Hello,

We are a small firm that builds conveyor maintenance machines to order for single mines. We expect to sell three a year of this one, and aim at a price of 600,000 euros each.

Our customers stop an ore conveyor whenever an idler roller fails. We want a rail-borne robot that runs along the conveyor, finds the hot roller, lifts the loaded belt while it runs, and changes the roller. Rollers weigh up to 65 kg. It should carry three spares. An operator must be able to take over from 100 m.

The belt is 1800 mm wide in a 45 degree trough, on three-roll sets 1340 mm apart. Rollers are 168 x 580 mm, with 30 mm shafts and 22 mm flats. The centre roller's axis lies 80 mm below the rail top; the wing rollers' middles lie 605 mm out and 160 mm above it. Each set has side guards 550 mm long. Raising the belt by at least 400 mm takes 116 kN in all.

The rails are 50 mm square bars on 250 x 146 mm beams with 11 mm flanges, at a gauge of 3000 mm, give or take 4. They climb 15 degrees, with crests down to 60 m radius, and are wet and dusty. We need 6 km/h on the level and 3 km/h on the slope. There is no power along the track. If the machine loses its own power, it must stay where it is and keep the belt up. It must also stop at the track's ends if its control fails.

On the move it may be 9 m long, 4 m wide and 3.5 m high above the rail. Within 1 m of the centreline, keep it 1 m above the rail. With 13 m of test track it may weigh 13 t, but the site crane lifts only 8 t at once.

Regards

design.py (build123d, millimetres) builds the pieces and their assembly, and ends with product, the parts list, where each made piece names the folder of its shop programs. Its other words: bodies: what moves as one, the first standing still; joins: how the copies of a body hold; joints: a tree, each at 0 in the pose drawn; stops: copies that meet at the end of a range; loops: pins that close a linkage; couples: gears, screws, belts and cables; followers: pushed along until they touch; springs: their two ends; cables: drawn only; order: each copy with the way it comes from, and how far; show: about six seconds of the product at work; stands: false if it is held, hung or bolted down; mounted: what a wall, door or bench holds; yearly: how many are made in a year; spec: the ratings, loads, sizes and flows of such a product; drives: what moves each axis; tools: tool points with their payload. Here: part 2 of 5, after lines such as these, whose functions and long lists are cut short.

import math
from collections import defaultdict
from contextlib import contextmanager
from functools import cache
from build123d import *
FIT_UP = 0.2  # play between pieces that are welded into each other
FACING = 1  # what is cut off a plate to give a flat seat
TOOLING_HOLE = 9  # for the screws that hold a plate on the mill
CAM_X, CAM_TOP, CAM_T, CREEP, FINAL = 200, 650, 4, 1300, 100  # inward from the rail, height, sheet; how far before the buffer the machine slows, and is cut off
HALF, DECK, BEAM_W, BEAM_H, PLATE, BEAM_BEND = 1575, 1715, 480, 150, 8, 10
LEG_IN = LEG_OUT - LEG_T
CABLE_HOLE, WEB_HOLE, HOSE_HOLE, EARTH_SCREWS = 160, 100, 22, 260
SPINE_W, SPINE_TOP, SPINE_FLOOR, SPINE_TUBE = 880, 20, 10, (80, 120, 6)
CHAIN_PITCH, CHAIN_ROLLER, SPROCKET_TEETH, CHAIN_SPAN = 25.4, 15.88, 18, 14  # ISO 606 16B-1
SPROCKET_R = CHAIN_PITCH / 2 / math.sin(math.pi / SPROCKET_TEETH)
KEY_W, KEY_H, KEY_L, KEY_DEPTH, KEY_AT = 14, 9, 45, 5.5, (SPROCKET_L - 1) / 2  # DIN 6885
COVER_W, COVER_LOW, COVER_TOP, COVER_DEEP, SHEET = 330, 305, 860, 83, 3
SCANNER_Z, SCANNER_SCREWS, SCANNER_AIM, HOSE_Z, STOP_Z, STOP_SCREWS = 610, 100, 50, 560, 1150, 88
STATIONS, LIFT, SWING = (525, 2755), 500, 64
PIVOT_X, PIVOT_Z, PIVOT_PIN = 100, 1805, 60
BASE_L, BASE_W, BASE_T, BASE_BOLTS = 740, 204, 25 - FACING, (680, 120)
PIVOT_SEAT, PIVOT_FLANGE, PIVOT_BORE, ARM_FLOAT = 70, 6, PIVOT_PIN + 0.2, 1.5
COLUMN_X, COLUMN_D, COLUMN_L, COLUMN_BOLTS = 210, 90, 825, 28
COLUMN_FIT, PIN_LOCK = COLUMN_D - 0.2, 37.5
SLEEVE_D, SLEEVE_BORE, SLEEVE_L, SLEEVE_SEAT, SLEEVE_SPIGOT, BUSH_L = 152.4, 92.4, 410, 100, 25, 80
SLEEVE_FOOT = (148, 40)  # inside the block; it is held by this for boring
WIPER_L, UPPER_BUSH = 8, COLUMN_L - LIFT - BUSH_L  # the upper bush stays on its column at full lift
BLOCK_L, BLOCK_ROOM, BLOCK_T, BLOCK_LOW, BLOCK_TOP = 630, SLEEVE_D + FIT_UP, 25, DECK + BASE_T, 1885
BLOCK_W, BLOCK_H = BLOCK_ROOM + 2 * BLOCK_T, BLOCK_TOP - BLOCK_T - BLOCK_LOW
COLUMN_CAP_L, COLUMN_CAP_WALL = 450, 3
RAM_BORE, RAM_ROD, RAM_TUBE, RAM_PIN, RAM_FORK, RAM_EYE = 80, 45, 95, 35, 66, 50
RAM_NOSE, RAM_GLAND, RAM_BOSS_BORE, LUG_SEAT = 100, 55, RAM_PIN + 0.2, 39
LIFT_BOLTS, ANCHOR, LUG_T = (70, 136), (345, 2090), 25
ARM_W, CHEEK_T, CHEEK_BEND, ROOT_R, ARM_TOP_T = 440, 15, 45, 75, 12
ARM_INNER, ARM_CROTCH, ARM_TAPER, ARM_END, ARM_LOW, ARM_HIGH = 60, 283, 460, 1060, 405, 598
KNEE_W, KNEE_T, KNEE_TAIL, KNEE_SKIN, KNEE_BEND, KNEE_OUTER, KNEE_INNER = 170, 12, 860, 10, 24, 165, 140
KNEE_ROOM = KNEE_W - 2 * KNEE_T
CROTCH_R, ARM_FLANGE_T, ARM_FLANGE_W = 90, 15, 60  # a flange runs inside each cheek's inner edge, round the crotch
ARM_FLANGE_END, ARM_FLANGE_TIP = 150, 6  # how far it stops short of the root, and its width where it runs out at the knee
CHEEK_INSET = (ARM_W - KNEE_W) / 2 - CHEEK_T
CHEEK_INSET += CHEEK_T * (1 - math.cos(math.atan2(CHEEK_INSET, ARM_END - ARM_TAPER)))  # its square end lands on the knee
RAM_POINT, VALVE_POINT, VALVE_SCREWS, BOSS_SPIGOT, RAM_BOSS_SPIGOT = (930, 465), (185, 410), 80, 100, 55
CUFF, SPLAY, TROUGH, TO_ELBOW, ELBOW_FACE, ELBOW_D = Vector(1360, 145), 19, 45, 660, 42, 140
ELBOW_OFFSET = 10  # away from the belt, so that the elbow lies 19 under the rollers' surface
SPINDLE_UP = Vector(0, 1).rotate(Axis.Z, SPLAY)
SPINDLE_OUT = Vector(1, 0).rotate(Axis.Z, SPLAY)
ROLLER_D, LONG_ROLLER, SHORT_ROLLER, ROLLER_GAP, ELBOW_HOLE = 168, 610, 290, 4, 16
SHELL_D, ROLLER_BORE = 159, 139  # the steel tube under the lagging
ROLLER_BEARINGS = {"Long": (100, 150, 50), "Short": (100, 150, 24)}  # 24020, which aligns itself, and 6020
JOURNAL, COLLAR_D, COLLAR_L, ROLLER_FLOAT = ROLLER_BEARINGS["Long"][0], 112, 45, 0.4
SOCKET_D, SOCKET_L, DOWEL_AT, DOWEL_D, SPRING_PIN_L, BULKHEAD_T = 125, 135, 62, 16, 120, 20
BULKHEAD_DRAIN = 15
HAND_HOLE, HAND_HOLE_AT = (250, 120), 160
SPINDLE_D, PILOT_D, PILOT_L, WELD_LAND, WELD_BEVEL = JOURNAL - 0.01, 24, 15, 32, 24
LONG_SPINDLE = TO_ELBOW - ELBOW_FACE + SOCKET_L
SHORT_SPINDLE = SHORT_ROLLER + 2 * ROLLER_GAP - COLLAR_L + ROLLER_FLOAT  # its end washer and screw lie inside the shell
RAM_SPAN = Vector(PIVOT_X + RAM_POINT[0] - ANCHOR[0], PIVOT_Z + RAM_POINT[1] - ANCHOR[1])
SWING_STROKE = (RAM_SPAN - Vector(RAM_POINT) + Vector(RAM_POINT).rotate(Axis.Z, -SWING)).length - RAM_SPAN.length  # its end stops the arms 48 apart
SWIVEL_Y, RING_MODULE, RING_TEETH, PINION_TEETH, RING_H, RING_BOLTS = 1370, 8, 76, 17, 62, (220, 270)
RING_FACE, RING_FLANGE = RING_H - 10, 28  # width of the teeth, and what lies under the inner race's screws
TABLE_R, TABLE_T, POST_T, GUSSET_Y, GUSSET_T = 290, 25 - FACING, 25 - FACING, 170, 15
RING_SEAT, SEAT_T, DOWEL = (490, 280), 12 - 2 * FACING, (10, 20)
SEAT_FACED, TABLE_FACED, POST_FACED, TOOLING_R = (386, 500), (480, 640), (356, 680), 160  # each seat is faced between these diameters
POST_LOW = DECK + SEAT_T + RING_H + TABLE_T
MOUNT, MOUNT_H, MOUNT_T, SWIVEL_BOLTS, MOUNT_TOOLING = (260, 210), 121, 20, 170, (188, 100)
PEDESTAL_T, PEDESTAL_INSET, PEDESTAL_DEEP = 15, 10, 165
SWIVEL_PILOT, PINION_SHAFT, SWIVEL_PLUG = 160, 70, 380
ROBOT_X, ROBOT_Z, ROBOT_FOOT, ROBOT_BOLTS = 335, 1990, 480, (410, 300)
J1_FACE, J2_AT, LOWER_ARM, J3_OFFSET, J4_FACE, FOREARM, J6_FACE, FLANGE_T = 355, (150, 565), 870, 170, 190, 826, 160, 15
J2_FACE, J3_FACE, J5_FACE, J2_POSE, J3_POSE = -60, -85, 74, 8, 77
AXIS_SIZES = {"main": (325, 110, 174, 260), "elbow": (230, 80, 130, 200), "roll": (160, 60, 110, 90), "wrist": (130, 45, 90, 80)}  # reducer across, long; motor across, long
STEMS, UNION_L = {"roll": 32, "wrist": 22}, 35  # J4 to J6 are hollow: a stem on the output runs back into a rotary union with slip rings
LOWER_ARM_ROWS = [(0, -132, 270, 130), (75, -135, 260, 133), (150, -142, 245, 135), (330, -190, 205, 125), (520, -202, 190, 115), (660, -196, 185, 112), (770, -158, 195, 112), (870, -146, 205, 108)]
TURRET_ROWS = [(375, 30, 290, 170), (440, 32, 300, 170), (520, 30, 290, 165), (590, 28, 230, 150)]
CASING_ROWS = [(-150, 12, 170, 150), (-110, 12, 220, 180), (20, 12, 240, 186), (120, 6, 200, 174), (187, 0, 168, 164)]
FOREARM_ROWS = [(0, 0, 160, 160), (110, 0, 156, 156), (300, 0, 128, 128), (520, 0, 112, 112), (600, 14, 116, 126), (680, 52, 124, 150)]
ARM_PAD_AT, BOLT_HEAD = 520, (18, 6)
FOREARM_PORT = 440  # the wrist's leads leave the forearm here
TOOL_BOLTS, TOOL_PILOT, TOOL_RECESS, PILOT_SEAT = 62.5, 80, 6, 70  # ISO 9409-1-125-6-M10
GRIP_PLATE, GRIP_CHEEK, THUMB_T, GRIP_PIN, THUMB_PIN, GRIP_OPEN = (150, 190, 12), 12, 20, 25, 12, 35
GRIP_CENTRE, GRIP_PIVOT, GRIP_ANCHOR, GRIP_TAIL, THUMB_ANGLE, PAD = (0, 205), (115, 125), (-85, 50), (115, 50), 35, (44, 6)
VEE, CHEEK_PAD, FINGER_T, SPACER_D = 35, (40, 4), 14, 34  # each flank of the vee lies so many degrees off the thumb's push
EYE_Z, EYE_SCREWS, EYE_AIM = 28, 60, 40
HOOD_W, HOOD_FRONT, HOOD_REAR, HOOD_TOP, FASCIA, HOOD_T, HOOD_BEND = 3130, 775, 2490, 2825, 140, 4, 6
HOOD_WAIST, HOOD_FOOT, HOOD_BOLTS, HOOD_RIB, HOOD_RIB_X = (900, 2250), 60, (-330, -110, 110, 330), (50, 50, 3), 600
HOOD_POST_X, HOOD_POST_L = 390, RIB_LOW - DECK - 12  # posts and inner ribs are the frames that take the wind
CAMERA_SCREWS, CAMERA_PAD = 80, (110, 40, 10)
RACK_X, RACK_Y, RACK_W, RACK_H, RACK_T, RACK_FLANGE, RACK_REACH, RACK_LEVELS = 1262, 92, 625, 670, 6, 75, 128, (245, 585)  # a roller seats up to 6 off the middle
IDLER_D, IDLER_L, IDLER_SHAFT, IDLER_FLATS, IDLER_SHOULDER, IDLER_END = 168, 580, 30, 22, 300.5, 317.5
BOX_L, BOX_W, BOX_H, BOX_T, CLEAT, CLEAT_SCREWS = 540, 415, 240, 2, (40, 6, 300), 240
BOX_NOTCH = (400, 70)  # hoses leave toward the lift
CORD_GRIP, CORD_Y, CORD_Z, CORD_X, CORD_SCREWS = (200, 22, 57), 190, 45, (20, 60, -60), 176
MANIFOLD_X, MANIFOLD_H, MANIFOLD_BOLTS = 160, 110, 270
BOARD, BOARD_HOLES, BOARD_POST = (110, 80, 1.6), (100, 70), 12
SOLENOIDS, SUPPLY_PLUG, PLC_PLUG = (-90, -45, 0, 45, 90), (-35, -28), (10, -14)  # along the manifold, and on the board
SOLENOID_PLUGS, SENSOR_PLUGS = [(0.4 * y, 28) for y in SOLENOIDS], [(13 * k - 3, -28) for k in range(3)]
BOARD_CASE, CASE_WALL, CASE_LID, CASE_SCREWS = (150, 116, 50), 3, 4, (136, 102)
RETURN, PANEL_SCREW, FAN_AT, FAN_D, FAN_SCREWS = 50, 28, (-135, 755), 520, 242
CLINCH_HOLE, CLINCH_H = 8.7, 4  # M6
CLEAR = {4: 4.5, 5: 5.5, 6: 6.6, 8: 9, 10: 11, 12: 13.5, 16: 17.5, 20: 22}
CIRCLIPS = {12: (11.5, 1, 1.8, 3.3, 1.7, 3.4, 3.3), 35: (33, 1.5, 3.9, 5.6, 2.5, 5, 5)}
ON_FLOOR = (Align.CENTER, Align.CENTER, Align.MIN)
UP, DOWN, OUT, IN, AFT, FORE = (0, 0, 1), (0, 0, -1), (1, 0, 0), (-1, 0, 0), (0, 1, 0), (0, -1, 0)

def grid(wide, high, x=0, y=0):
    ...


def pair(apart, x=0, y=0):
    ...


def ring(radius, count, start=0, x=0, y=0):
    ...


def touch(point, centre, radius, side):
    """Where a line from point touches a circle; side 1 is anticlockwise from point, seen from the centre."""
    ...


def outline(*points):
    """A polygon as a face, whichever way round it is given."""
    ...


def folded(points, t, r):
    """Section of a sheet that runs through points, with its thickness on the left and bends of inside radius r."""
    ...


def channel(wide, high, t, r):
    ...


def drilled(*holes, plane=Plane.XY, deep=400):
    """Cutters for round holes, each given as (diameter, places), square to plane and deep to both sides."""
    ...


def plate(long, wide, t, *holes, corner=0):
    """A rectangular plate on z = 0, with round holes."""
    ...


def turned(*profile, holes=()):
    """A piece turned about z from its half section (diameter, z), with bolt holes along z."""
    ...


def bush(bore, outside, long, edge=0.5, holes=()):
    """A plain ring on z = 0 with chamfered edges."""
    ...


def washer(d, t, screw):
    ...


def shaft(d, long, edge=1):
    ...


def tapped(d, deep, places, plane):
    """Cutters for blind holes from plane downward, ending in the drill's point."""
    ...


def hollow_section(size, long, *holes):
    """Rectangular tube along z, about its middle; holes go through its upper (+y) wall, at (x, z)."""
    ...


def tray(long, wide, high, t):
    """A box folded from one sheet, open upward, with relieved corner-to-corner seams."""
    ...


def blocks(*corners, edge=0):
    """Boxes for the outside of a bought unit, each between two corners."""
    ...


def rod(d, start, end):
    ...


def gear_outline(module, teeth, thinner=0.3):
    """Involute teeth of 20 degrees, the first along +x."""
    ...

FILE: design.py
def make_chain():  # its plates are drawn as two bands
    span, half = CHAIN_SPAN * CHAIN_PITCH, SPROCKET_TEETH // 2
    rollers = [(s * SPROCKET_R, k * CHAIN_PITCH) for s in (-1, 1) for k in range(1, CHAIN_SPAN)]
    rollers += ring(SPROCKET_R, SPROCKET_TEETH, y=span)[:half + 1] + ring(SPROCKET_R, SPROCKET_TEETH, 180)[:half + 1]
    with BuildPart() as chain:
        with BuildSketch(Plane.XY.offset(-15.5), Plane.XY.offset(8.5)):
            with Locations((0, span / 2)):
                SlotCenterToCenter(span, 2 * SPROCKET_R + 21, rotation=90)
                SlotCenterToCenter(span, 2 * SPROCKET_R - 21, rotation=90, mode=Mode.SUBTRACT)
        extrude(amount=7)
        add(drilled((CHAIN_ROLLER, rollers), deep=8.5))
    return chain.part


def make_key():
    with BuildPart() as key:
        with BuildSketch():
            SlotOverall(KEY_L, KEY_W)
        extrude(amount=KEY_H)
    return key.part


def make_bearing_inner(bore, outside, wide):
    race = bore + 0.45 * (outside - bore)
    return turned((bore, 0), (race, 0), (race, 0.3 * wide), (race + 6, 0.3 * wide), (race + 6, 0.7 * wide), (race, 0.7 * wide), (race, wide), (bore, wide))


def make_bearing_outer(bore, outside, wide):
    race = bore + 0.45 * (outside - bore) + 0.1
    low, high = 0.3 * wide - 0.05, 0.7 * wide + 0.05
    return turned((race + 3, 0), (outside, 0), (outside, wide), (race + 3, wide), (race, wide - 1), (race, high), (race + 6, high), (race + 6, low), (race, low), (race, 1))


def make_scanner():  # it looks ahead, past the idlers' guards, at both bearings of each roller
    way = Vector(UP).rotate(Axis.Y, SCANNER_AIM)
    with BuildPart() as scanner:
        add(plate(SCANNER_SCREWS + 24, 70, 6, (CLEAR[8], pair(SCANNER_SCREWS)), corner=8))
        add(blocks(((-34, -34, 2), (20, 34, 70)), edge=4))
        add(rod(48, (-8, 0, 42), Vector(-8, 0, 42) + way * 42))
    return scanner.part


def make_limit_switch():
    with BuildPart() as switch:
        add(plate(SCANNER_SCREWS + 24, 70, 6, (CLEAR[8], pair(SCANNER_SCREWS)), corner=8))
        add(blocks(((-30, -30, 2), (30, 30, CAM_X + LEG_IN - 20)), edge=3))
    return switch.part


def make_stop_button():
    with BuildPart() as station:
        add(plate(STOP_SCREWS + 16, 40, 4, (CLEAR[5], pair(STOP_SCREWS)), corner=6))
        add(blocks(((-34, -34, 0), (34, 34, 54)), edge=3))
        add(turned((0, 50), (26, 50), (26, 72), (40, 72), (40, 84), (30, 90), (0, 90)))
    return station.part


# ---------------------------------------------------------------- lifts

def column_bolts():
    return [p for x, _ in pair(2 * COLUMN_X) for p in ring(COLUMN_BOLTS, 4, 45, x)]


def make_lift_base():
    return plate(BASE_L, BASE_W, BASE_T, (CLEAR[16], grid(*BASE_BOLTS) + column_bolts()), (CLEAR[20], [(0, 0)]), corner=12)


def make_column():
    with BuildPart() as column:
        add(shaft(COLUMN_FIT, COLUMN_L, 2))
        add(tapped(16, 32, ring(COLUMN_BOLTS, 4, 45), Plane(origin=(0, 0, 0), z_dir=DOWN, x_dir=OUT)), mode=Mode.SUBTRACT)
    return column.part


def make_block_face():
    return plate(BLOCK_L, BLOCK_H, BLOCK_T, (PIVOT_SEAT, pair(2 * PIVOT_X, y=PIVOT_Z - BLOCK_LOW - BLOCK_H / 2)))


def make_block_end():
    return plate(BLOCK_ROOM, BLOCK_H, 12)


def make_block_top():
    return plate(BLOCK_L, BLOCK_W, BLOCK_T, (BLOCK_ROOM, pair(2 * COLUMN_X)), (RAM_TUBE + 1, [(0, 0)]), (16, grid(*LIFT_BOLTS)))


def make_guide_sleeve():  # its seats are bored after welding
    spigot, step, mouth, lower, upper = SLEEVE_D - 2 * COLUMN_CAP_WALL - 1.4, SLEEVE_L - SLEEVE_SPIGOT, SLEEVE_SEAT + 4, WIPER_L + BUSH_L, UPPER_BUSH + BUSH_L
    with BuildPart() as sleeve:
        add(turned((SLEEVE_SEAT + 2, 0), (SLEEVE_FOOT[0], 0), SLEEVE_FOOT, (SLEEVE_D, SLEEVE_FOOT[1]), (SLEEVE_D, step), (spigot, step), (spigot, SLEEVE_L - 1), (spigot - 2, SLEEVE_L), (mouth + 2, SLEEVE_L), (mouth, SLEEVE_L - 1), (mouth, upper + 2), (SLEEVE_SEAT, upper),
                   (SLEEVE_SEAT, UPPER_BUSH), (SLEEVE_BORE, UPPER_BUSH), (SLEEVE_BORE, lower), (SLEEVE_SEAT, lower), (SLEEVE_SEAT, 1)))
        add(drilled((6, [(0, step + SLEEVE_SPIGOT / 2)]), plane=Plane.XZ), mode=Mode.SUBTRACT)
    return sleeve.part


def make_guide_bush():
    return bush(COLUMN_D + 0.1, SLEEVE_SEAT + 0.04, BUSH_L, 1)


def make_column_wiper():
    return turned((COLUMN_FIT, 0), (COLUMN_D + 3, 0), (COLUMN_D + 5, 2), (SLEEVE_SEAT, 2), (SLEEVE_SEAT, WIPER_L), (COLUMN_D + 2, WIPER_L), (COLUMN_FIT, 2))


def make_lug_bush():
    return bush(RAM_PIN + 0.04, LUG_SEAT + 0.04, LUG_T, 0.4)


def make_column_cap():
    with BuildPart() as cap:
        Cylinder(SLEEVE_D / 2, COLUMN_CAP_L, align=ON_FLOOR)
        Hole(SLEEVE_D / 2 - COLUMN_CAP_WALL)
        add(drilled((CLEAR[6], [(0, SLEEVE_SPIGOT / 2)]), plane=Plane.XZ), mode=Mode.SUBTRACT)
    return cap.part


def make_cap_lid():
    with BuildPart() as lid:
        Cylinder(SLEEVE_D / 2, SHEET, align=ON_FLOOR)
        Hole(3)  # breather
    return lid.part


def make_anchor_lug():
    root = COLUMN_X + SLEEVE_D / 2 - ANCHOR[0]
    with BuildPart() as lug:
        with BuildSketch():
            add(outline((root, -70), touch((root, -70), (0, 0), 40, 1), (0, 0), touch((root, 30), (0, 0), 40, -1), (root, 30)))
            Circle(40)
            Circle(LUG_SEAT / 2, mode=Mode.SUBTRACT)
        extrude(amount=LUG_T)
    return lug.part


def make_pivot_bush():
    seat, bore = PIVOT_SEAT + 0.04, PIVOT_PIN + 0.15
    return turned((bore, -BLOCK_T), (seat - 2, -BLOCK_T), (seat, 1 - BLOCK_T), (seat, 0), (90, 0), (90, PIVOT_FLANGE), (bore + 2, PIVOT_FLANGE), (bore, PIVOT_FLANGE - 1))


def make_lift_barrel():
    low = RAM_GLAND - RAM_NOSE
    with BuildPart() as barrel:
        add(plate(112, 170, 30, (CLEAR[16], grid(*LIFT_BOLTS)), corner=8))
        add([rod(RAM_TUBE, (0, 0, -RAM_NOSE), (0, 0, 500)), *[rod(14, (x, y, 30), (x, y, 500)) for x, y in grid(86, 86)]])
        add(blocks(((-56, -56, 485), (56, 56, 520)), edge=4))
        add([rod(RAM_BORE + 0.1, (0, 0, low), (0, 0, low + LIFT + 40)), rod(RAM_ROD + 0.1, (0, 0, -RAM_NOSE), (0, 0, low))], mode=Mode.SUBTRACT)
    return barrel.part


def make_lift_rod():
    piston = BLOCK_TOP - BLOCK_LOW + RAM_GLAND - RAM_NOSE + LIFT
    with BuildPart() as ram:
        add(turned((0, 0), (RAM_ROD, 0), (RAM_ROD, piston), (RAM_BORE, piston), (RAM_BORE, piston + 40), (0, piston + 40)))
        add(tapped(20, 40, [(0, 0)], Plane(origin=(0, 0, 0), z_dir=DOWN, x_dir=OUT)), mode=Mode.SUBTRACT)
    return ram.part


def ram_end(x, pin, wide, slot, toward):
    """The eye, or with a slot the fork, at one end of a ram that lies along x; its pin lies along z."""
    reach = 1.6 * pin
    with BuildPart() as end:
        with BuildSketch():
            with Locations((x, 0)):
                Circle(pin)
            with Locations((x + toward * (reach + 8) / 2, 0)):
                Rectangle(reach + 8, 1.5 * pin)
            with Locations((x, 0)):
                Circle(pin / 2, mode=Mode.SUBTRACT)
        extrude(amount=wide / 2, both=True)
        if slot:
            with Locations((x, 0)):
                Box(2 * reach, 3 * pin, slot, mode=Mode.SUBTRACT)
    return end.part


def make_swing_barrel():
    with BuildPart() as barrel:
        add(ram_end(0, RAM_PIN, RAM_FORK, LUG_T + 1, 1))
        add([rod(RAM_TUBE, (62, 0, 0), (620, 0, 0)), rod(106, (62, 0, 0), (100, 0, 0)), rod(106, (570, 0, 0), (620, 0, 0)), *[rod(26, (x, 0, 0), (x, -68, 0)) for x in (120, 550)]])
        add([rod(RAM_BORE + 0.1, (100, 0, 0), (140 + SWING_STROKE, 0, 0)), rod(RAM_ROD + 0.1, (100, 0, 0), (620, 0, 0))], mode=Mode.SUBTRACT)
    return barrel.part


def make_swing_rod():
    with BuildPart() as ram:
        add(ram_end(RAM_SPAN.length, RAM_PIN, RAM_EYE, 0, -1))
        add([rod(RAM_ROD, (100, 0, 0), (RAM_SPAN.length - 40, 0, 0)), rod(RAM_BORE, (100, 0, 0), (140, 0, 0))])
    return ram.part


def headed_pin(d, grip):
    """A pin under a head on z = 0, with a DIN 471 groove past its grip."""
    groove, clip, *_ = CIRCLIPS[d]
    shank, low, tip = d - 0.06, -grip - 0.2, -grip - clip - 5
    return turned((0, tip), (shank - 2, tip), (shank, tip + 1), (shank, low - clip - 0.1), (groove, low - clip - 0.1), (groove, low), (shank, low), (shank, 0), (d + 7, 0), (d + 7, 4), (d + 5, 5), (0, 5))


def make_anchor_pin():
    return headed_pin(RAM_PIN, RAM_FORK)


def clamped_pin(d, grip, screw):
    """A pin under a head on z = 0. A screw and washer on its end draw the head tight."""
    shank, tip = d - 0.06, 0.5 - grip
    with BuildPart() as pin:
        add(turned((0, tip), (shank - 2, tip), (shank, tip + 1), (shank, 0), (d + 7, 0), (d + 7, 4), (d + 5, 5), (0, 5)))
        add(tapped(screw, 2 * screw + 4, [(0, 0)], Plane((0, 0, tip), z_dir=DOWN, x_dir=OUT)), mode=Mode.SUBTRACT)
    return pin.part


def make_knee_pin():
    return clamped_pin(RAM_PIN, KNEE_W, 12)


# ---------------------------------------------------------------- lifting arms

def inner_edge():
    """A cheek's edge from the knee, round the crotch, to its root."""
    return [Vector(ARM_END + 50, ARM_LOW), Vector(ARM_CROTCH, ARM_LOW), touch((ARM_CROTCH, ARM_LOW), (0, 0), ROOT_R, -1)]


def make_rear_cheek():
    slant = math.degrees(math.atan2(CHEEK_INSET, ARM_END - ARM_TAPER))
    flank = Plane((ARM_TAPER, 0, 0), x_dir=Vector(OUT).rotate(Axis.Y, -slant), z_dir=Vector(UP).rotate(Axis.Y, -slant))
    with BuildPart() as cheek:
        with BuildSketch(Plane.XZ):
            add(folded([(-2 * ROOT_R, 0), (ARM_TAPER, 0), (ARM_END, CHEEK_INSET)], CHEEK_T, CHEEK_BEND))
        extrude(amount=ARM_HIGH + 10, both=True)
        with BuildSketch() as side:
            add(outline(touch((ARM_INNER, ARM_HIGH), (0, 0), ROOT_R, 1), (ARM_INNER, ARM_HIGH), (ARM_END + 50, ARM_HIGH), *inner_edge()))
            fillet(side.vertices().sort_by_distance((ARM_CROTCH, ARM_LOW, 0))[0], CROTCH_R)
            Circle(ROOT_R)
        extrude(amount=ARM_W, both=True, mode=Mode.INTERSECT)
        add(drilled((BOSS_SPIGOT + FIT_UP, [(0, 0)]), (8, pair(VALVE_SCREWS, *VALVE_POINT))), mode=Mode.SUBTRACT)
        add(drilled((56, [((RAM_POINT[0] - ARM_TAPER) / math.cos(math.radians(slant)), RAM_POINT[1])]), plane=flank, deep=30), mode=Mode.SUBTRACT)  # the knee pin goes in here
    return cheek.part


def make_front_cheek():
    with BuildPart() as cheek:
        add(make_rear_cheek())
        mirror(about=Plane.YZ, mode=Mode.REPLACE)
    return cheek.part


def make_rear_flange():  # it stiffens the cheek's crotch and bend, and ties its edge to the knee's side; the weld fills the tip
    knee, crotch, root = inner_edge()
    slope = CHEEK_INSET / (ARM_END - ARM_TAPER)
    bend, at_knee, free_edge = ARM_TAPER - CHEEK_T * math.tan(math.atan(slope) / 2), (ARM_W - KNEE_W) / 2, CHEEK_T + ARM_FLANGE_W
    tip = bend + (at_knee - CHEEK_T - ARM_FLANGE_TIP) / slope
    with BuildPart() as flange:
        with BuildSketch():
            add(folded([root + (crotch - root).normalized() * ARM_FLANGE_END, crotch, knee], ARM_FLANGE_T, CROTCH_R))
        extrude(amount=at_knee)
        with BuildSketch(Plane.XZ) as plan:
            add(outline((0, CHEEK_T), (bend, CHEEK_T), (tip, at_knee - ARM_FLANGE_TIP), (tip, at_knee), (KNEE_TAIL, at_knee), (ARM_TAPER, free_edge), (0, free_edge)))
            fillet(plan.vertices().sort_by_distance((bend, CHEEK_T, 0))[0], CHEEK_BEND)
        extrude(amount=ARM_HIGH, both=True, mode=Mode.INTERSECT)
    return flange.part


def make_front_flange():
    with BuildPart() as flange:
        add(make_rear_flange())
        mirror(about=Plane.YZ, mode=Mode.REPLACE)
    return flange.part


def make_arm_top():
    side = [(ARM_INNER, ARM_W / 2), (ARM_TAPER, ARM_W / 2), (ARM_END, KNEE_W / 2 + CHEEK_T)]
    with BuildPart() as top:
        with BuildSketch():
            add(outline(*side, *[(u, -y) for u, y in side[::-1]]))
            SlotCenterToCenter(2 * (COLUMN_X - PIVOT_X), SLEEVE_D + 30, mode=Mode.SUBTRACT)
        extrude(amount=ARM_TOP_T)
    return top.part


def make_pivot_boss():  # an arm's two are bored in line after welding
    long, bore = (ARM_W - BLOCK_W) / 2 - PIVOT_FLANGE - ARM_FLOAT, PIVOT_BORE
    with BuildPart() as boss:
        add(turned((bore + 2, 0), (BOSS_SPIGOT - 2, 0), (BOSS_SPIGOT, 1), (BOSS_SPIGOT, CHEEK_T), (120, CHEEK_T), (120, long - 2), (116, long), (bore + 2, long), (bore, long - 1), (bore, 1)))
        add(tapped(6, 13, [(0, -PIN_LOCK)], Plane(origin=(0, 0, 0), z_dir=DOWN, x_dir=OUT)), mode=Mode.SUBTRACT)
    return boss.part


def make_pivot_pin():
    with BuildPart() as pin:
        add(shaft(PIVOT_PIN - 0.03, ARM_W, 2))
        for face in (Plane(origin=(0, 0, 0), z_dir=DOWN, x_dir=OUT), Plane.XY.offset(ARM_W)):
            add(tapped(12, 26, pair(28), face), mode=Mode.SUBTRACT)
    return pin.part


def make_pivot_cap():  # its third screw locks the pin to the arm, so that it turns in the bronze
    with BuildPart() as cap:
        Cylinder(45, 10, align=ON_FLOOR)
        add(drilled((CLEAR[12], pair(28)), (CLEAR[6], [(0, PIN_LOCK)])), mode=Mode.SUBTRACT)
    return cap.part


def knee_edge(side):
    """The knee's back (1) or belly (-1), from the arm down to the cuff."""
    cuff = CUFF + SPINDLE_OUT * (side * KNEE_W / 2)
    return [Vector(ARM_END, ARM_HIGH), cuff + SPINDLE_UP * KNEE_OUTER, cuff] if side > 0 else [Vector(ARM_END - 85, ARM_LOW), cuff + SPINDLE_UP * KNEE_INNER, cuff]


def make_knee_side():
    with BuildPart() as knee:
        with BuildSketch():
            add(outline((KNEE_TAIL, ARM_HIGH), *knee_edge(1), *knee_edge(-1)[::-1], (KNEE_TAIL, ARM_LOW)))
        extrude(amount=KNEE_T)
        add(drilled((RAM_BOSS_SPIGOT + FIT_UP, [RAM_POINT]), (DOWEL_D + 4, [CUFF + SPINDLE_UP * DOWEL_AT])), mode=Mode.SUBTRACT)
    return knee.part


def make_knee_back():
    top, bend, cuff = knee_edge(1)
    along = (top - bend).normalized()
    with BuildPart() as back:
        with BuildSketch():
            add(folded([cuff, bend, top], KNEE_SKIN, KNEE_BEND))
        extrude(amount=KNEE_ROOM / 2, both=True)
        with BuildSketch(Plane(bend + along * HAND_HOLE_AT, x_dir=along, z_dir=along.cross(Vector(UP)))):  # hand hole over the spindle's bolt
            SlotOverall(*HAND_HOLE)
        extrude(amount=KNEE_SKIN + 1, both=True, mode=Mode.SUBTRACT)
    return back.part


def make_knee_belly():
    with BuildPart() as belly:
        with BuildSketch():
            add(folded(knee_edge(-1), KNEE_SKIN, KNEE_BEND))
        extrude(amount=KNEE_ROOM / 2, both=True)
    return belly.part


def make_knee_bulkhead():  # its cut corners drain the rain that falls in at the hand hole
    with BuildPart() as bulkhead:
        add(plate(KNEE_W - 2 * KNEE_SKIN, KNEE_ROOM, BULKHEAD_T, (SOCKET_D + FIT_UP, [(0, 0)])))
        chamfer(bulkhead.edges().filter_by(Axis.Z).filter_by(lambda edge: abs(edge.center().Y) > SOCKET_D / 2), BULKHEAD_DRAIN)
    return bulkhead.part


def make_knee_socket():  # bored H7 after welding
    with BuildPart() as socket:
        add(bush(JOURNAL, SOCKET_D, SOCKET_L, 1))
        add(drilled((DOWEL_D, [(0, DOWEL_AT)]), plane=Plane.XZ), mode=Mode.SUBTRACT)
    return socket.part


def make_ram_boss():
    long, bore = (KNEE_W - RAM_EYE) / 2 - ARM_FLOAT - 1, RAM_BOSS_BORE
    return turned((bore + 2, 0), (RAM_BOSS_SPIGOT - 2, 0), (RAM_BOSS_SPIGOT, 1), (RAM_BOSS_SPIGOT, KNEE_T), (70, KNEE_T), (70, long - 1), (68, long), (bore + 2, long), (bore, long - 1), (bore, 1))


def make_elbow():
    half, bore, deep = TROUGH / 2, PILOT_D + FIT_UP, PILOT_L + 2
    chord = ELBOW_FACE * math.cos(math.radians(half))
    with BuildPart() as elbow:
        with Locations((0, ELBOW_OFFSET)):
            Cylinder(ELBOW_D / 2, 2 * ELBOW_D, rotation=(0, 90, 0))
        for side in (-1, 1):
            face = Plane((side * chord, 0, 0), z_dir=Vector(side, 0).rotate(Axis.Z, -side * half))
            split(bisect_by=face, keep=Keep.BOTTOM)
            add(face * turned((0, 1), (bore, 1), (bore, -deep), (0, -deep - 0.3 * bore)), mode=Mode.SUBTRACT)  # for the spindle's pilot
        add(drilled((ELBOW_HOLE, [(0, 0)])), mode=Mode.SUBTRACT)
    return elbow.part


def spindle_root():
    """The pilot that centres a spindle in the elbow, the bevel that its weld fills from the core out, and the collar that the bearing stands on.

    The weld is ground flush. A rated lift bends it with 31 MPa, under its fatigue limit of 52.
    """
    return (0, -PILOT_L), (PILOT_D - 2, -PILOT_L), (PILOT_D, 1 - PILOT_L), (PILOT_D, 0), (WELD_LAND, 0), (COLLAR_D, WELD_BEVEL), (COLLAR_D, COLLAR_L), (SPINDLE_D, COLLAR_L)


def make_long_spindle():  # a rated lift tilts it 10 minutes in its bearings, which allow 30
    with BuildPart() as spindle:
        add(turned(*spindle_root(), (SPINDLE_D, LONG_SPINDLE - 1), (SPINDLE_D - 2, LONG_SPINDLE), (0, LONG_SPINDLE)))
        add(drilled((DOWEL_D, [(0, LONG_SPINDLE - SOCKET_L + DOWEL_AT)]), plane=Plane.XZ), mode=Mode.SUBTRACT)
        add(tapped(20, 42, [(0, 0)], Plane.XY.offset(LONG_SPINDLE)), mode=Mode.SUBTRACT)
    return spindle.part


def make_short_spindle():
    with BuildPart() as spindle:
        add(turned(*spindle_root(), (SPINDLE_D, SHORT_SPINDLE - 1), (SPINDLE_D - 2, SHORT_SPINDLE), (0, SHORT_SPINDLE)))
        add(tapped(20, 42, [(0, 0)], Plane.XY.offset(SHORT_SPINDLE)), mode=Mode.SUBTRACT)
    return spindle.part


def make_spring_pin():  # ISO 8752
    with BuildPart() as pin:
        add(bush(DOWEL_D - 6, DOWEL_D, SPRING_PIN_L, 1))
        Box(DOWEL_D, 1.5, 2 * SOCKET_D, align=(Align.MIN, Align.CENTER, Align.CENTER), mode=Mode.SUBTRACT)
    return pin.part


def make_spindle_washer():
    return washer(COLLAR_D, 10, 20)


def make_roller_spacer():
    return bush(JOURNAL + 0.4, COLLAR_D, COLLAR_L - ROLLER_FLOAT)


def roller(long, bearing):
    seat, deep = bearing[1] - 0.04, COLLAR_L - ROLLER_GAP + bearing[2]
    return turned((seat + 2, 0), (SHELL_D - 2, 0), (SHELL_D, 1), (SHELL_D, long - 1), (SHELL_D - 2, long), (seat + 2, long), (seat, long - 1), (seat, long - deep),
                  (ROLLER_BORE, long - deep), (ROLLER_BORE, deep), (seat, deep), (seat, 1))


def lagging(long):
    """A polyurethane sleeve, bonded on the roller's shell."""
    with BuildPart() as sleeve:
        Cylinder(ROLLER_D / 2, long, align=ON_FLOOR)
        Hole(SHELL_D / 2 + 0.05)
    return sleeve.part


def make_long_lagging():
    return lagging(LONG_ROLLER)


def make_short_lagging():
    return lagging(SHORT_ROLLER)


def make_long_roller():
    return roller(LONG_ROLLER, ROLLER_BEARINGS["Long"])


def make_short_roller():
    return roller(SHORT_ROLLER, ROLLER_BEARINGS["Short"])


def make_holding_valve():
    with BuildPart() as valve:
        add(plate(110, 64, 40, (CLEAR[8], pair(VALVE_SCREWS)), corner=4))
        add([rod(30, (x, 0, 40), (x, 0, 74)) for x in (-17, 17)] + [rod(22, (x, 0, 20), (x, -56, 20)) for x in (-17, 17)] + [rod(26, (0, 0, 20), (0, 62, 20))])
    return valve.part


# ---------------------------------------------------------------- swivel and robot arm

def ring_dowels(k):
    """Between the bolts of the slewing ring's inner (0) or outer (1) race."""
    return ring(RING_BOLTS[k], 2, 22.5 * (1 - k))


def faced_ring(diameters, z, y=0):
    """What the face mill takes off a plate, down to z."""
    return Pos(0, y, z) * turned((diameters[0], 0), (diameters[1], 0), (diameters[1], 5), (diameters[0], 5))


def tooling_holes(y=0):
    return ring(TOOLING_R, 4, 45, y=y)


def make_ring_seat():  # faced after welding
    with BuildPart() as seat:
        Cylinder(RING_SEAT[0] / 2, SEAT_T + 2 * FACING, align=ON_FLOOR)
        Hole(RING_SEAT[1] / 2)
        add(faced_ring(SEAT_FACED, SEAT_T), mode=Mode.SUBTRACT)
        add(drilled((CLEAR[16], ring(RING_BOLTS[0], 8)), (DOWEL[0], ring_dowels(0)), (TOOLING_HOLE, tooling_holes())), mode=Mode.SUBTRACT)
    return seat.part


def make_ring_inner():
    with BuildPart() as race:
        add(turned((390, 0), (490, 0), (490, 22), (506, 22), (506, 34), (490, 34), (490, RING_FACE), (390, RING_FACE), holes=[(CLEAR[16], ring(RING_BOLTS[0], 8))]))
        add(drilled((26, ring(RING_BOLTS[0], 8)), plane=Plane.XY.offset(RING_FACE), deep=RING_FACE - RING_FLANGE) + drilled((DOWEL[0] + 0.02, ring_dowels(0)), deep=12), mode=Mode.SUBTRACT)
    return race.part


def make_ring_gear():  # its hardened teeth take 20 kN rated and 41 kN peak, with 320 MPa at the root
    with BuildPart() as race:
        with BuildSketch(Plane.XY.offset(RING_H)):
            add(gear_outline(RING_MODULE, RING_TEETH))
        extrude(amount=-RING_FACE)
        add([rod(490.2, (0, 0, 0), (0, 0, RING_H)), rod(506.2, (0, 0, 21.9), (0, 0, 34.1))], mode=Mode.SUBTRACT)
        add(tapped(16, 28, ring(RING_BOLTS[1], 8, 22.5), Plane.XY.offset(RING_H)) + drilled((DOWEL[0] + 0.02, ring_dowels(1)), plane=Plane.XY.offset(RING_H), deep=12), mode=Mode.SUBTRACT)
    return race.part


def make_turntable():  # +z is its underside, which is faced after welding
    with BuildPart() as table:
        with BuildSketch():
            Circle(TABLE_R)
            Rectangle(ROBOT_X, ROBOT_FOOT, align=(Align.MIN, Align.CENTER))
        extrude(amount=TABLE_T + FACING)
        add(faced_ring(TABLE_FACED, TABLE_T), mode=Mode.SUBTRACT)
        add(drilled((CABLE_HOLE, [(0, 0)]), (CLEAR[16], ring(RING_BOLTS[1], 8, 22.5)), (DOWEL[0], ring_dowels(1)), (TOOLING_HOLE, tooling_holes())), mode=Mode.SUBTRACT)
    return table.part


def post_height():
    return ROBOT_Z + ROBOT_FOOT / 2 - POST_LOW


def post_axis():
    return ROBOT_Z - POST_LOW - post_height() / 2

def make_robot_post():  # faced after welding
    axis = post_axis()
    with BuildPart() as post:
        add(plate(ROBOT_FOOT, post_height(), POST_T + FACING, (20, grid(*ROBOT_BOLTS, y=axis)), (250, [(0, axis)]), (DOWEL[0], pair(ROBOT_BOLTS[0], y=axis)), (TOOLING_HOLE, tooling_holes(axis))))
        add(faced_ring(POST_FACED, POST_T, axis), mode=Mode.SUBTRACT)
    return post.part


def make_post_gusset():
    with BuildPart() as gusset:
        with BuildSketch():
            add(outline((-120, 0), (ROBOT_X - POST_T, 0), (ROBOT_X - POST_T, post_height() - 20), (ROBOT_X - POST_T - 40, post_height() - 20), (-120, 30)))
        extrude(amount=GUSSET_T)
    return gusset.part


def make_motor_mount():  # its seat is bored after welding, from the ring seat's dowel holes, and so fixes the pinion's backlash
    return plate(*MOUNT, MOUNT_T, (SWIVEL_PILOT, [(0, 0)]), (12, grid(SWIVEL_BOLTS, SWIVEL_BOLTS)), (TOOLING_HOLE, grid(*MOUNT_TOOLING)), corner=12)


def make_pedestal_cheek():  # two of these and a back stand round the pinion, welded to the spine and to the motor mount
    return plate(PEDESTAL_DEEP - PEDESTAL_T, MOUNT_H, PEDESTAL_T)


def make_pedestal_back():
    return plate(MOUNT[0] - 2 * PEDESTAL_INSET, MOUNT_H, PEDESTAL_T)


def make_swivel_motor():
    with BuildPart() as motor:
        add(plate(MOUNT[1], MOUNT[1], 15, (CLEAR[12], grid(SWIVEL_BOLTS, SWIVEL_BOLTS)), corner=12))
        add(turned((0, -55), (120, -55), (120, -16), (SWIVEL_PILOT - 1.1, -16), (SWIVEL_PILOT - 0.1, -15.5), (SWIVEL_PILOT - 0.1, 0), (196, 0), (196, 150), (164, 170), (164, 230), (0, 230)))
        add([*blocks(((-62, -62, 225), (62, 62, 440)), edge=6), rod(100, (0, 0, 435), (0, 0, 480)), rod(26, (0, 0, SWIVEL_PLUG), (-85, 0, SWIVEL_PLUG))])
        add([rod(PINION_SHAFT + 0.1, (0, 0, -55), (0, 0, 100)), rod(110.4, (0, 0, 39.8), (0, 0, 60.2))], mode=Mode.SUBTRACT)
    return motor.part


def make_swivel_pinion():
    top = SEAT_T + RING_H - MOUNT_H - MOUNT_T
    with BuildPart() as pinion:
        with BuildSketch(Plane.XY.offset(top)):
            add(gear_outline(RING_MODULE, PINION_TEETH).rotate(Axis.Z, 90 + 180 / PINION_TEETH))  # a gap faces the ring's tooth
        extrude(amount=-RING_FACE)
        add([rod(PINION_SHAFT, (0, 0, top), (0, 0, 99)), rod(110, (0, 0, 40), (0, 0, 60))])
    return pinion.part


def rotor_shaft(size):
    return STEMS[size] + 8 if size in STEMS else 0.2 * AXIS_SIZES[size][2]


def motor_back(size):
    """How far the motor's end lies behind the output face."""
    return -AXIS_SIZES[size][1] - AXIS_SIZES[size][3]


def make_reducer_case(size):  # z = 0 is the output face
    d, long, *_ = AXIS_SIZES[size]
    bore, shaft_room = 0.78 * d + 0.2, rotor_shaft(size) + 0.2
    return turned((shaft_room, -long), (d, -long), (d, -2), (bore, -2), (bore, 0.1 - 0.3 * long), (bore + 10, 0.1 - 0.3 * long), (bore + 10, -0.1 - 0.6 * long), (bore, -0.1 - 0.6 * long), (bore, 9 - long), (shaft_room, 9 - long))


def make_reducer_output(size):
    d, long, *_ = AXIS_SIZES[size]
    out, shaft_room, tail = 0.78 * d, rotor_shaft(size) + 0.2, motor_back(size) - UNION_L + 6
    middle = [(STEMS[size], -10), (STEMS[size], tail), (0, tail)] if size in STEMS else [(0, -10)]
    return turned((0, 0), (out, 0), (out, -0.3 * long), (out + 10, -0.3 * long), (out + 10, -0.6 * long), (out, -0.6 * long), (out, 10 - long), (shaft_room, 10 - long), (shaft_room, -10), *middle)


def make_rotary_union(size):  # its passages and rings aren't drawn
    bore, back = STEMS[size] + 0.1, motor_back(size)
    end = back - UNION_L
    return turned((0, end), (bore + 24, end), (bore + 28, end + 2), (bore + 28, back), (bore, back), (bore, end + 5), (0, end + 5))


def make_servo_stator(size):  # with its brake and encoder
    _, reducer, d, long = AXIS_SIZES[size]
    back = motor_back(size)
    with BuildPart() as stator:
        with BuildSketch(Plane.XY.offset(-reducer)):
            RectangleRounded(d, d, 0.25 * d)
        extrude(amount=-0.75 * long)
        add(turned((0, back), (0.68 * d, back), (0.76 * d, back + 0.04 * d), (0.76 * d, back + 0.3 * long), (0, back + 0.3 * long)))
        add([rod(rotor_shaft(size) + 0.1, (0, 0, back + 0.1 * long * (size not in STEMS)), (0, 0, -reducer)), rod(0.56 * d + 1, (0, 0, back + 0.35 * long - 0.2), (0, 0, back + 0.88 * long + 0.2))], mode=Mode.SUBTRACT)
    return stator.part


def make_servo_rotor(size):
    _, _, d, long = AXIS_SIZES[size]
    back, stem, bore = motor_back(size), rotor_shaft(size), STEMS[size] + 1 if size in STEMS else 0
    return turned((bore, back + 0.12 * long), (stem, back + 0.12 * long), (stem, back + 0.35 * long), (0.56 * d, back + 0.35 * long), (0.56 * d, back + 0.88 * long), (stem, back + 0.88 * long), (stem, -11), (bore, -11))


def drive_room(size, plane, through=0):
    """The seat of a reducer and the pocket of its motor, behind the output face."""
    d, reducer, motor, long = AXIS_SIZES[size]
    return [plane * rod(d, (0, 0, -reducer), (0, 0, 1)), plane * rod(1.25 * motor, (0, 0, -reducer - long - 2 - through), (0, 0, -reducer + 1))]


def flowing(rows, plane, round_share, wall=0, shift=lambda along: 0):
    """A cast link, lofted along the plane's normal through rounded sections; with wall, the room inside it."""
    with BuildPart() as link:
        for k, (along, side, wide, deep) in enumerate(rows):
            with BuildSketch(plane.offset(along + wall * ((k == 0) - (k == len(rows) - 1)))):
                with Locations((shift(along), side)):
                    RectangleRounded(wide - 2 * wall, deep - 2 * wall, round_share * (min(wide, deep) - 2 * wall))
        loft()
    return link.part


def barrel(d, start, end, edge):
    drum = rod(d, start, end)
    return drum.fillet(edge, drum.edges().filter_by(GeomType.CIRCLE))


def bolt_heads(plane, radius, count, start=0, scale=1):
    """A circle of socket heads that stand on a casting's face."""
    d, high = [scale * size for size in BOLT_HEAD]
    with BuildPart(mode=Mode.PRIVATE) as head:
        add(rod(d, (0, 0, -2), (0, 0, high)))
        with BuildSketch(Plane.XY.offset(high)):
            RegularPolygon(0.3 * d, 6)
        extrude(amount=-0.7 * high, mode=Mode.SUBTRACT)
    return [plane * Pos(*p) * head.part for p in ring(radius, count, start)]


ALONG_X = Plane(origin=(0, 0, 0), x_dir=DOWN, z_dir=OUT)  # sections of a link that runs along x
OUTPUTS = (Plane.XY.offset(J1_FACE), Plane((J2_AT[0], J2_FACE, J2_AT[1]), x_dir=OUT, z_dir=FORE), Plane((0, J3_FACE, 0), x_dir=OUT, z_dir=FORE),
           Plane((J4_FACE, 0, J3_OFFSET), x_dir=AFT, z_dir=OUT), Plane((FOREARM, J5_FACE, 0), x_dir=OUT, z_dir=FORE), Plane((J6_FACE, 0, 0), x_dir=AFT, z_dir=OUT))  # each in the link that holds the motor


def make_robot_base():
    with BuildPart() as base:
        add(plate(ROBOT_FOOT, ROBOT_FOOT, 35, (CLEAR[20], grid(*ROBOT_BOLTS)), corner=30))
        add(turned((0, 30), (430, 30), (400, 70), (372, 230), (372, J1_FACE - 10), (356, J1_FACE - 2), (0, J1_FACE - 2)))
        add([*drive_room("main", OUTPUTS[0], 10), turned((0, 0), (360, 0), (330, 225), (0, 225))], mode=Mode.SUBTRACT)
        add(rod(110, (-100, 0, 130), (-230, 0, 130)), mode=Mode.SUBTRACT)  # the harness leaves here
        add(drilled((DOWEL[0] + 0.02, pair(ROBOT_BOLTS[0])), deep=12), mode=Mode.SUBTRACT)
    return base.part


def make_robot_turret():
    x, z = J2_AT
    with BuildPart() as turret:
        add(barrel(340, (0, 0, J1_FACE), (0, 0, J1_FACE + 30), 8))
        add(flowing(TURRET_ROWS, Plane.XY, 0.3, shift=lambda along: 0.62 * (along - TURRET_ROWS[0][0])))
        add(barrel(356, (x, J2_FACE + 2, z), (x, 125, z), 12))
        add(bolt_heads(Plane((x, 125, z), x_dir=OUT, z_dir=AFT), 145, 12, 15))
        add(drive_room("main", OUTPUTS[1]), mode=Mode.SUBTRACT)
    return turret.part


def make_robot_lower_arm():
    with BuildPart() as arm:
        add(flowing(LOWER_ARM_ROWS, Plane.XY, 0.28))
        add([barrel(330, (0, J2_FACE, 0), (0, -212, 0), 22), barrel(250, (0, J3_FACE, LOWER_ARM), (0, -208, LOWER_ARM), 20)])
        add([barrel(90, (0, -215, ARM_PAD_AT), (0, -264, ARM_PAD_AT), 3), *blocks(((-101, -238, ARM_PAD_AT - 30), (101, -166, ARM_PAD_AT + 30)), edge=5)])  # round boss, and a pad on each flank
        add(bolt_heads(Plane((0, -212, 0), x_dir=OUT, z_dir=FORE), 128, 12, 15) + bolt_heads(Plane((0, -208, LOWER_ARM), x_dir=OUT, z_dir=FORE), 90, 8, 22.5))
        add([flowing(LOWER_ARM_ROWS, Plane.XY, 0.24, wall=12), rod(380, (0, J2_FACE, 0), (0, 0, 0)), rod(280, (0, J3_FACE, LOWER_ARM), (0, 0, LOWER_ARM))], mode=Mode.SUBTRACT)
        add([rod(220, (0, -150, 0), (0, -220, 0)), rod(150, (0, -150, LOWER_ARM), (0, -220, LOWER_ARM))], mode=Mode.SUBTRACT)  # hand holes to the reducers' bolts; the harness goes in and out by them
    return arm.part


def make_robot_casing():
    with BuildPart() as casing:
        add(flowing(CASING_ROWS, ALONG_X, 0.32, shift=lambda along: -J3_OFFSET))
        add([barrel(262, (0, J3_FACE + 2, 0), (0, 55, 0), 12), barrel(176, (100, 0, J3_OFFSET), (J4_FACE - 2, 0, J3_OFFSET), 4)])
        add([barrel(84, (-120, y, J3_OFFSET + z), (-205, y, J3_OFFSET + z), 10) for y, z in ((50, 46), (50, -46), (-40, -46))])  # three round caps
        add(bolt_heads(Plane((0, 55, 0), x_dir=OUT, z_dir=AFT), 102, 8, 22.5))
        add([*drive_room("elbow", OUTPUTS[2]), *drive_room("roll", OUTPUTS[3], 150), rod(50, (-60, 0, J3_OFFSET), (-60, 130, J3_OFFSET))], mode=Mode.SUBTRACT)
    return casing.part


def make_robot_forearm():
    with BuildPart() as arm:
        add(flowing(FOREARM_ROWS, ALONG_X, 0.47))
        add([barrel(172, (0, 0, 0), (36, 0, 0), 5), barrel(164, (FOREARM, J5_FACE + 2, 0), (FOREARM, 150, 0), 8), *blocks(((630, J5_FACE + 4, -50), (FOREARM, 138, 50)), edge=14)])
        add(bolt_heads(Plane((FOREARM, 150, 0), x_dir=OUT, z_dir=AFT), 66, 8, 22.5, 0.5))
        add([flowing(FOREARM_ROWS[:4], ALONG_X, 0.47, wall=14), *drive_room("wrist", OUTPUTS[4]), rod(40, (0, 0, 0), (40, 0, 0)), rod(44, (FOREARM_PORT, 0, 0), (FOREARM_PORT, 100, 0))], mode=Mode.SUBTRACT)
        add(rod(22, (55, -52, -52), (55, -70, -70)), mode=Mode.SUBTRACT)  # sunk grease plug
    return arm.part


def make_robot_wrist():
    with BuildPart() as wrist:
        add([barrel(144, (-58, 0, 0), (J6_FACE - 2, 0, 0), 5), rod(100, (0, 0, 0), (0, J5_FACE, 0))])
        add([*drive_room("wrist", OUTPUTS[5], 50), rod(34, (0, 0, 0), (0, J5_FACE, 0))], mode=Mode.SUBTRACT)
    return wrist.part


def make_robot_flange():  # ISO 9409-1-125-6-M10, with its 80 H7 recess; z = 0 is the tool's face
    return turned((30, -FLANGE_T), (160, -FLANGE_T), (160, 0), (TOOL_PILOT + 1, 0), (TOOL_PILOT, -0.5), (TOOL_PILOT, -TOOL_RECESS), (30, -TOOL_RECESS), holes=[(10, ring(TOOL_BOLTS, 6)), (DOWEL[0] + 0.02, [(0, TOOL_BOLTS)])])


# ---------------------------------------------------------------- gripper

def make_gripper_plate():
    return plate(*GRIP_PLATE, (PILOT_SEAT, [(0, 0)]), (CLEAR[10], ring(TOOL_BOLTS, 6)), (DOWEL[0], [(0, TOOL_BOLTS)]))


def make_gripper_pilot():  # pressed into the plate, it centres in the flange's recess
    spigot, seat, low, top = TOOL_PILOT - 0.03, PILOT_SEAT + 0.06, 1 - TOOL_RECESS, GRIP_PLATE[2] - 2
    return turned((52, low), (spigot - 1.6, low), (spigot, low + 0.8), (spigot, 0), (seat, 0), (seat, top - 1), (seat - 2, top), (52, top), (50, top - 1), (50, low + 1))


def vee_face(side):
    """The middle of a flank of the cheeks' vee, the way out from the roller, and the way along the flank."""
    outward = Vector(-1, 0).rotate(Axis.Z, THUMB_ANGLE + side * VEE)
    return Vector(GRIP_CENTRE) + outward * (IDLER_D / 2 + CHEEK_PAD[1]), outward, outward.rotate(Axis.Z, 90 * side)


def make_gripper_cheek():  # its vee takes rollers of 152 to 194 and can't wedge; its finger passes under a centre roller
    foot, low = GRIP_PLATE[0] / 2, GRIP_PLATE[2]
    (finger, out, up), (palm, _, along) = vee_face(-1), vee_face(1)
    root, tip = finger - up * ((IDLER_D / 2 + CHEEK_PAD[1]) * math.tan(math.radians(VEE))), finger + up * (CHEEK_PAD[0] / 2 + 2)
    with BuildPart() as cheek:
        with BuildSketch() as shape:
            add(outline((-foot, low), (foot - 20, low), (145, 105), (145, 147), (100, 155), palm + along * 64, root, tip, tip + out * (FINGER_T / 2), tip + out * FINGER_T - up * 12, root + out * FINGER_T, (-118, 100), (-118, 35)))
            fillet(shape.vertices().sort_by_distance(root)[0], 50)
            with Locations((0, 60)):
                SlotOverall(90, 32, mode=Mode.SUBTRACT)
            with Locations(GRIP_PIVOT, GRIP_ANCHOR):
                Circle(GRIP_PIN / 2, mode=Mode.SUBTRACT)
        extrude(amount=GRIP_CHEEK)
        add(drilled((5, pair(EYE_SCREWS, y=EYE_Z))), mode=Mode.SUBTRACT)
    return cheek.part


def make_cheek_pad():
    return plate(CHEEK_PAD[0], GRIP_CHEEK, CHEEK_PAD[1])


def make_tool_camera():  # one on each cheek measures that end of the roller, its flats and its bracket
    way = Vector(AFT).rotate(Axis.X, EYE_AIM)
    with BuildPart() as camera:
        add(plate(EYE_SCREWS + 16, 26, 4, (CLEAR[5], pair(EYE_SCREWS)), corner=5))
        add(blocks(((-23, -13, 0), (23, 13, 40)), edge=3))
        add([rod(16, (x, 0, 27), Vector(x, 0, 27) + way * 24) for x, _ in pair(22)])
    return camera.part


def thumb_face():
    """The middle of the face that carries the pad, the way out from the roller, and the way along the face."""
    outward = Vector(1, 0).rotate(Axis.Z, THUMB_ANGLE)
    return Vector(GRIP_CENTRE) + outward * (IDLER_D / 2 + PAD[1]), outward, outward.rotate(Axis.Z, 90)


def make_gripper_thumb():
    face, outward, along = thumb_face()
    x, z = GRIP_PIVOT
    with BuildPart() as thumb:
        with BuildSketch():
            add(outline((x - 13, GRIP_TAIL[1]), (x + 13, GRIP_TAIL[1]), (x + 27, z), (x + 14, 235), face + along * 24 + outward * 14, face + along * 24, face - along * 24, (x - 20, 190), (x - 27, z)))
            with Locations(GRIP_TAIL):
                Circle(13)
                Circle(THUMB_PIN / 2, mode=Mode.SUBTRACT)
            with Locations(GRIP_PIVOT):
                Circle(GRIP_PIN / 2, mode=Mode.SUBTRACT)
        extrude(amount=THUMB_T)
    return thumb.part


def make_thumb_pad():
    return plate(PAD[0], THUMB_T, PAD[1])


def make_gripper_spacer():
    return bush(GRIP_PIN + 0.3, SPACER_D, (GRIP_PLATE[1] - THUMB_T) / 2 - GRIP_CHEEK - 0.6)


def make_gripper_pin():
    return clamped_pin(GRIP_PIN, GRIP_PLATE[1], 8)


def make_gripper_washer():
    return washer(SPACER_D, 4, 8)


def make_thumb_pin():
    return headed_pin(THUMB_PIN, THUMB_T + 13)


def make_grip_barrel():
    with BuildPart() as tube:
        add(ram_end(0, GRIP_PIN, THUMB_T, 0, 1))
        add(rod(36, (30, 0, 0), (124, 0, 0)))
        add([rod(25.1, (38, 0, 0), (110, 0, 0)), rod(16.1, (100, 0, 0), (124, 0, 0))], mode=Mode.SUBTRACT)
    return tube.part


def make_grip_rod():  # on a 168 roller 14 of its stroke are left, which close the thumb on one of 146
    span = GRIP_TAIL[0] - GRIP_ANCHOR[0]
    with BuildPart() as ram:
        add(ram_end(span, THUMB_PIN, THUMB_T + 13, THUMB_T + 1, -1))
        add([rod(16, (84, 0, 0), (span - 22, 0, 0)), rod(25, (84, 0, 0), (96, 0, 0))])
    return ram.part


# ---------------------------------------------------------------- hood, racks and deck boxes

def roof(wide, long, lip, t, r):
    with BuildPart() as sheet:
        with BuildSketch(Plane.XZ):
            add(channel(wide, lip, t, r))
        extrude(amount=long / 2, both=True)
    return sheet.part


def make_hood_roof():
    return roof(HOOD_W, HOOD_REAR - HOOD_FRONT, FASCIA, HOOD_T, HOOD_BEND)


def make_hood_wall():
    half, top, low, foot = HOOD_W / 2 - HOOD_T, HOOD_TOP - HOOD_T - DECK, HOOD_TOP - FASCIA - DECK, SPINE_W / 2
    with BuildPart() as wall:
        with BuildSketch(Plane.YZ):
            add(folded([(0, top), (0, 0), (HOOD_FOOT, 0)], HOOD_T, HOOD_BEND))
        extrude(amount=half, both=True)
        with BuildSketch(Plane.XZ):
            with BuildLine():
                ThreePointArc((foot, 30), (HOOD_WAIST[0], HOOD_WAIST[1] - DECK), (half, low))
                Polyline((half, low), (half, top - HOOD_BEND), (half - HOOD_BEND, top), (0, top))
                Polyline((foot, 30), (foot, 0), (0, 0))
                mirror(about=Plane.YZ)
            make_face()
        extrude(amount=HOOD_FOOT, both=True, mode=Mode.INTERSECT)
        add(drilled((CLEAR[12], [(x, 0.6 * HOOD_FOOT) for x in HOOD_BOLTS]), deep=10), mode=Mode.SUBTRACT)
    return wall.part


def make_hood_rib():
    return hollow_section(HOOD_RIB, HOOD_REAR - HOOD_FRONT - 2 * HOOD_T)


def make_hood_post():
    return hollow_section(HOOD_RIB, HOOD_POST_L)


def make_camera_pad():
    return plate(*CAMERA_PAD, (5, pair(CAMERA_SCREWS)))


def make_camera():
    with BuildPart() as camera:
        add(plate(CAMERA_SCREWS + 20, 46, 4, (CLEAR[5], pair(CAMERA_SCREWS)), corner=8))
        add(turned((0, 2), (62, 2), (62, 40), (52, 58), (30, 68), (0, 70)))
    return camera.part


def make_roller_rack():
    reach = RACK_REACH + 55
    with BuildPart() as rack:
        with BuildSketch(Plane.XZ):
            add(channel(RACK_W, reach, RACK_T, RACK_T + 2))
        extrude(amount=-RACK_H)
        with BuildSketch(Plane.YZ):
            Rectangle(RACK_H, RACK_FLANGE, align=Align.MIN)
            for level in RACK_LEVELS:
                with Locations((level - 5, reach / 2 - 20)):
                    RectangleRounded(140, reach + 40, 35)
                with Locations((level + 60 - IDLER_SHAFT / 2, RACK_REACH)):  # takes the flats of the roller's shaft
                    Rectangle(120, IDLER_FLATS + 1, mode=Mode.SUBTRACT)
                with Locations((level + 30, RACK_REACH)):  # and leads them in
                    add(outline((0, -IDLER_FLATS / 2), (40, -IDLER_FLATS), (40, IDLER_FLATS), (0, IDLER_FLATS / 2)), mode=Mode.SUBTRACT)
        extrude(amount=RACK_W, both=True, mode=Mode.INTERSECT)
    return rack.part


def make_idler_roller():
    shoulder, end = IDLER_SHOULDER, IDLER_END
    with BuildPart() as idler:
        add(turned((0, -end), (IDLER_SHAFT, -end), (IDLER_SHAFT, -IDLER_L / 2), (IDLER_D - 12, -IDLER_L / 2), (IDLER_D, 6 - IDLER_L / 2),
                   (IDLER_D, IDLER_L / 2 - 6), (IDLER_D - 12, IDLER_L / 2), (IDLER_SHAFT, IDLER_L / 2), (IDLER_SHAFT, end), (0, end)))
        with Locations(*[(x, 0, z) for x, z in grid(IDLER_FLATS + 10, 2 * shoulder + 30)]):
            Box(10, IDLER_SHAFT, 30, mode=Mode.SUBTRACT)
    return idler.part


def make_deck_box():
    with BuildPart() as box:
        add(tray(BOX_L, BOX_W, BOX_H, BOX_T))
        add(drilled((CLEAR[6], pair(CLEAT_SCREWS, y=BOX_H - 25)), plane=Plane.YZ), mode=Mode.SUBTRACT)
        add(blocks(((-BOX_NOTCH[0] / 2, -BOX_W / 2, BOX_H - BOX_NOTCH[1]), (BOX_NOTCH[0] / 2, BOX_T - BOX_W / 2, BOX_H))), mode=Mode.SUBTRACT)
    return box.part


def make_edge_strip():  # on the sheet's edge at z = 0
    with BuildPart() as strip:
        add(blocks(((-BOX_NOTCH[0] / 2, -3.5, -4), (BOX_NOTCH[0] / 2, 3.5, 10))))
        Box(BOX_NOTCH[0], BOX_T, 10, align=ON_FLOOR, mode=Mode.SUBTRACT)
    return strip.part


def make_cord_grip():  # takes the pull of the three sensor cables that move with the lift
    with BuildPart() as grip:
        add(plate(*CORD_GRIP, (CLEAR[8], pair(CORD_SCREWS)), corner=4))
        add(drilled((6, [(x, CORD_Z) for x in CORD_X]), plane=Plane.XZ), mode=Mode.SUBTRACT)
    return grip.part


def make_box_cleat():
    leg, t, long = CLEAT
    with BuildPart() as cleat:
        with BuildSketch():
            add(outline((0, 0), (leg, 0), (leg, t), (t, t), (t, leg), (0, leg)))
        extrude(amount=long / 2, both=True)
        add(drilled((6, [(25, z) for z, _ in pair(CLEAT_SCREWS)]), plane=Plane.YZ, deep=t + 1), mode=Mode.SUBTRACT)
    return cleat.part


def make_valve_manifold():
    with BuildPart() as manifold:
        add(plate(90, MANIFOLD_BOLTS + 30, 20, (CLEAR[8], [(0, y) for y, _ in pair(MANIFOLD_BOLTS)]), corner=4))
        add(blocks(((-45, -115, 0), (45, 115, MANIFOLD_H))))
        add([rod(38, (-66, y, 70), (66, y, 70)) for y in SOLENOIDS])
        add(tapped(4, 10, grid(*BOARD_HOLES[::-1]), Plane.XY.offset(MANIFOLD_H)), mode=Mode.SUBTRACT)
    return manifold.part


def make_board_case():
    long, wide, high = BOARD_CASE
    with BuildPart() as case:
        add(plate(long, wide, high, (CLEAR[4], grid(*BOARD_HOLES)), corner=7))
        with BuildSketch(Plane.XY.offset(CASE_WALL)):
            RectangleRounded(long - 2 * CASE_WALL, wide - 2 * CASE_WALL, 4)
            with Locations(*grid(*CASE_SCREWS)):
                Circle(6.5, mode=Mode.SUBTRACT)
        extrude(amount=high, mode=Mode.SUBTRACT)
        add(tapped(4, 10, grid(*CASE_SCREWS), Plane.XY.offset(high)), mode=Mode.SUBTRACT)
    return case.part


def make_board_lid():  # each cable goes through a membrane over its plug
    return plate(*BOARD_CASE[:2], CASE_LID, (CLEAR[4], grid(*CASE_SCREWS)), (5, SOLENOID_PLUGS), (6, SENSOR_PLUGS), (10, [SUPPLY_PLUG, PLC_PLUG]), corner=7)


def make_valve_board():
    return plate(*BOARD, (4.3, grid(*BOARD_HOLES)))


# ---------------------------------------------------------------- generator house, cabinet and hydraulics

def panel_screws(high):
    return [60, high / 2, high - 160]


def panel_holes(size, sills=()):
    """Down both sides of a panel, and along its sills."""
    return [p for z in panel_screws(size[2]) for p in pair(size[0] - 2 * PANEL_SCREW, y=z)] + [(x, z) for z in (PANEL_SCREW, size[2] - PANEL_SCREW) for x in sills]


def louvres(places, long):
    with BuildSketch() as slots:
        with Locations(*places):
            SlotOverall(long, 30)
    return extrude(slots.sketch, amount=SHEET, mode=Mode.PRIVATE)


def end_panel(size, *holes):
    """The side of an enclosure, with a return flange at front and back that the panels screw to."""
    _, deep, high = size
    with BuildPart() as panel:
        with BuildSketch(Plane.XZ):
            add(channel(deep, RETURN, SHEET, SHEET))
        extrude(amount=-high)
        add(drilled((CLINCH_HOLE, [(y, PANEL_SCREW) for y in panel_screws(high)]), plane=Plane.YZ, deep=deep) + drilled(*holes, deep=10), mode=Mode.SUBTRACT)
    return panel.part
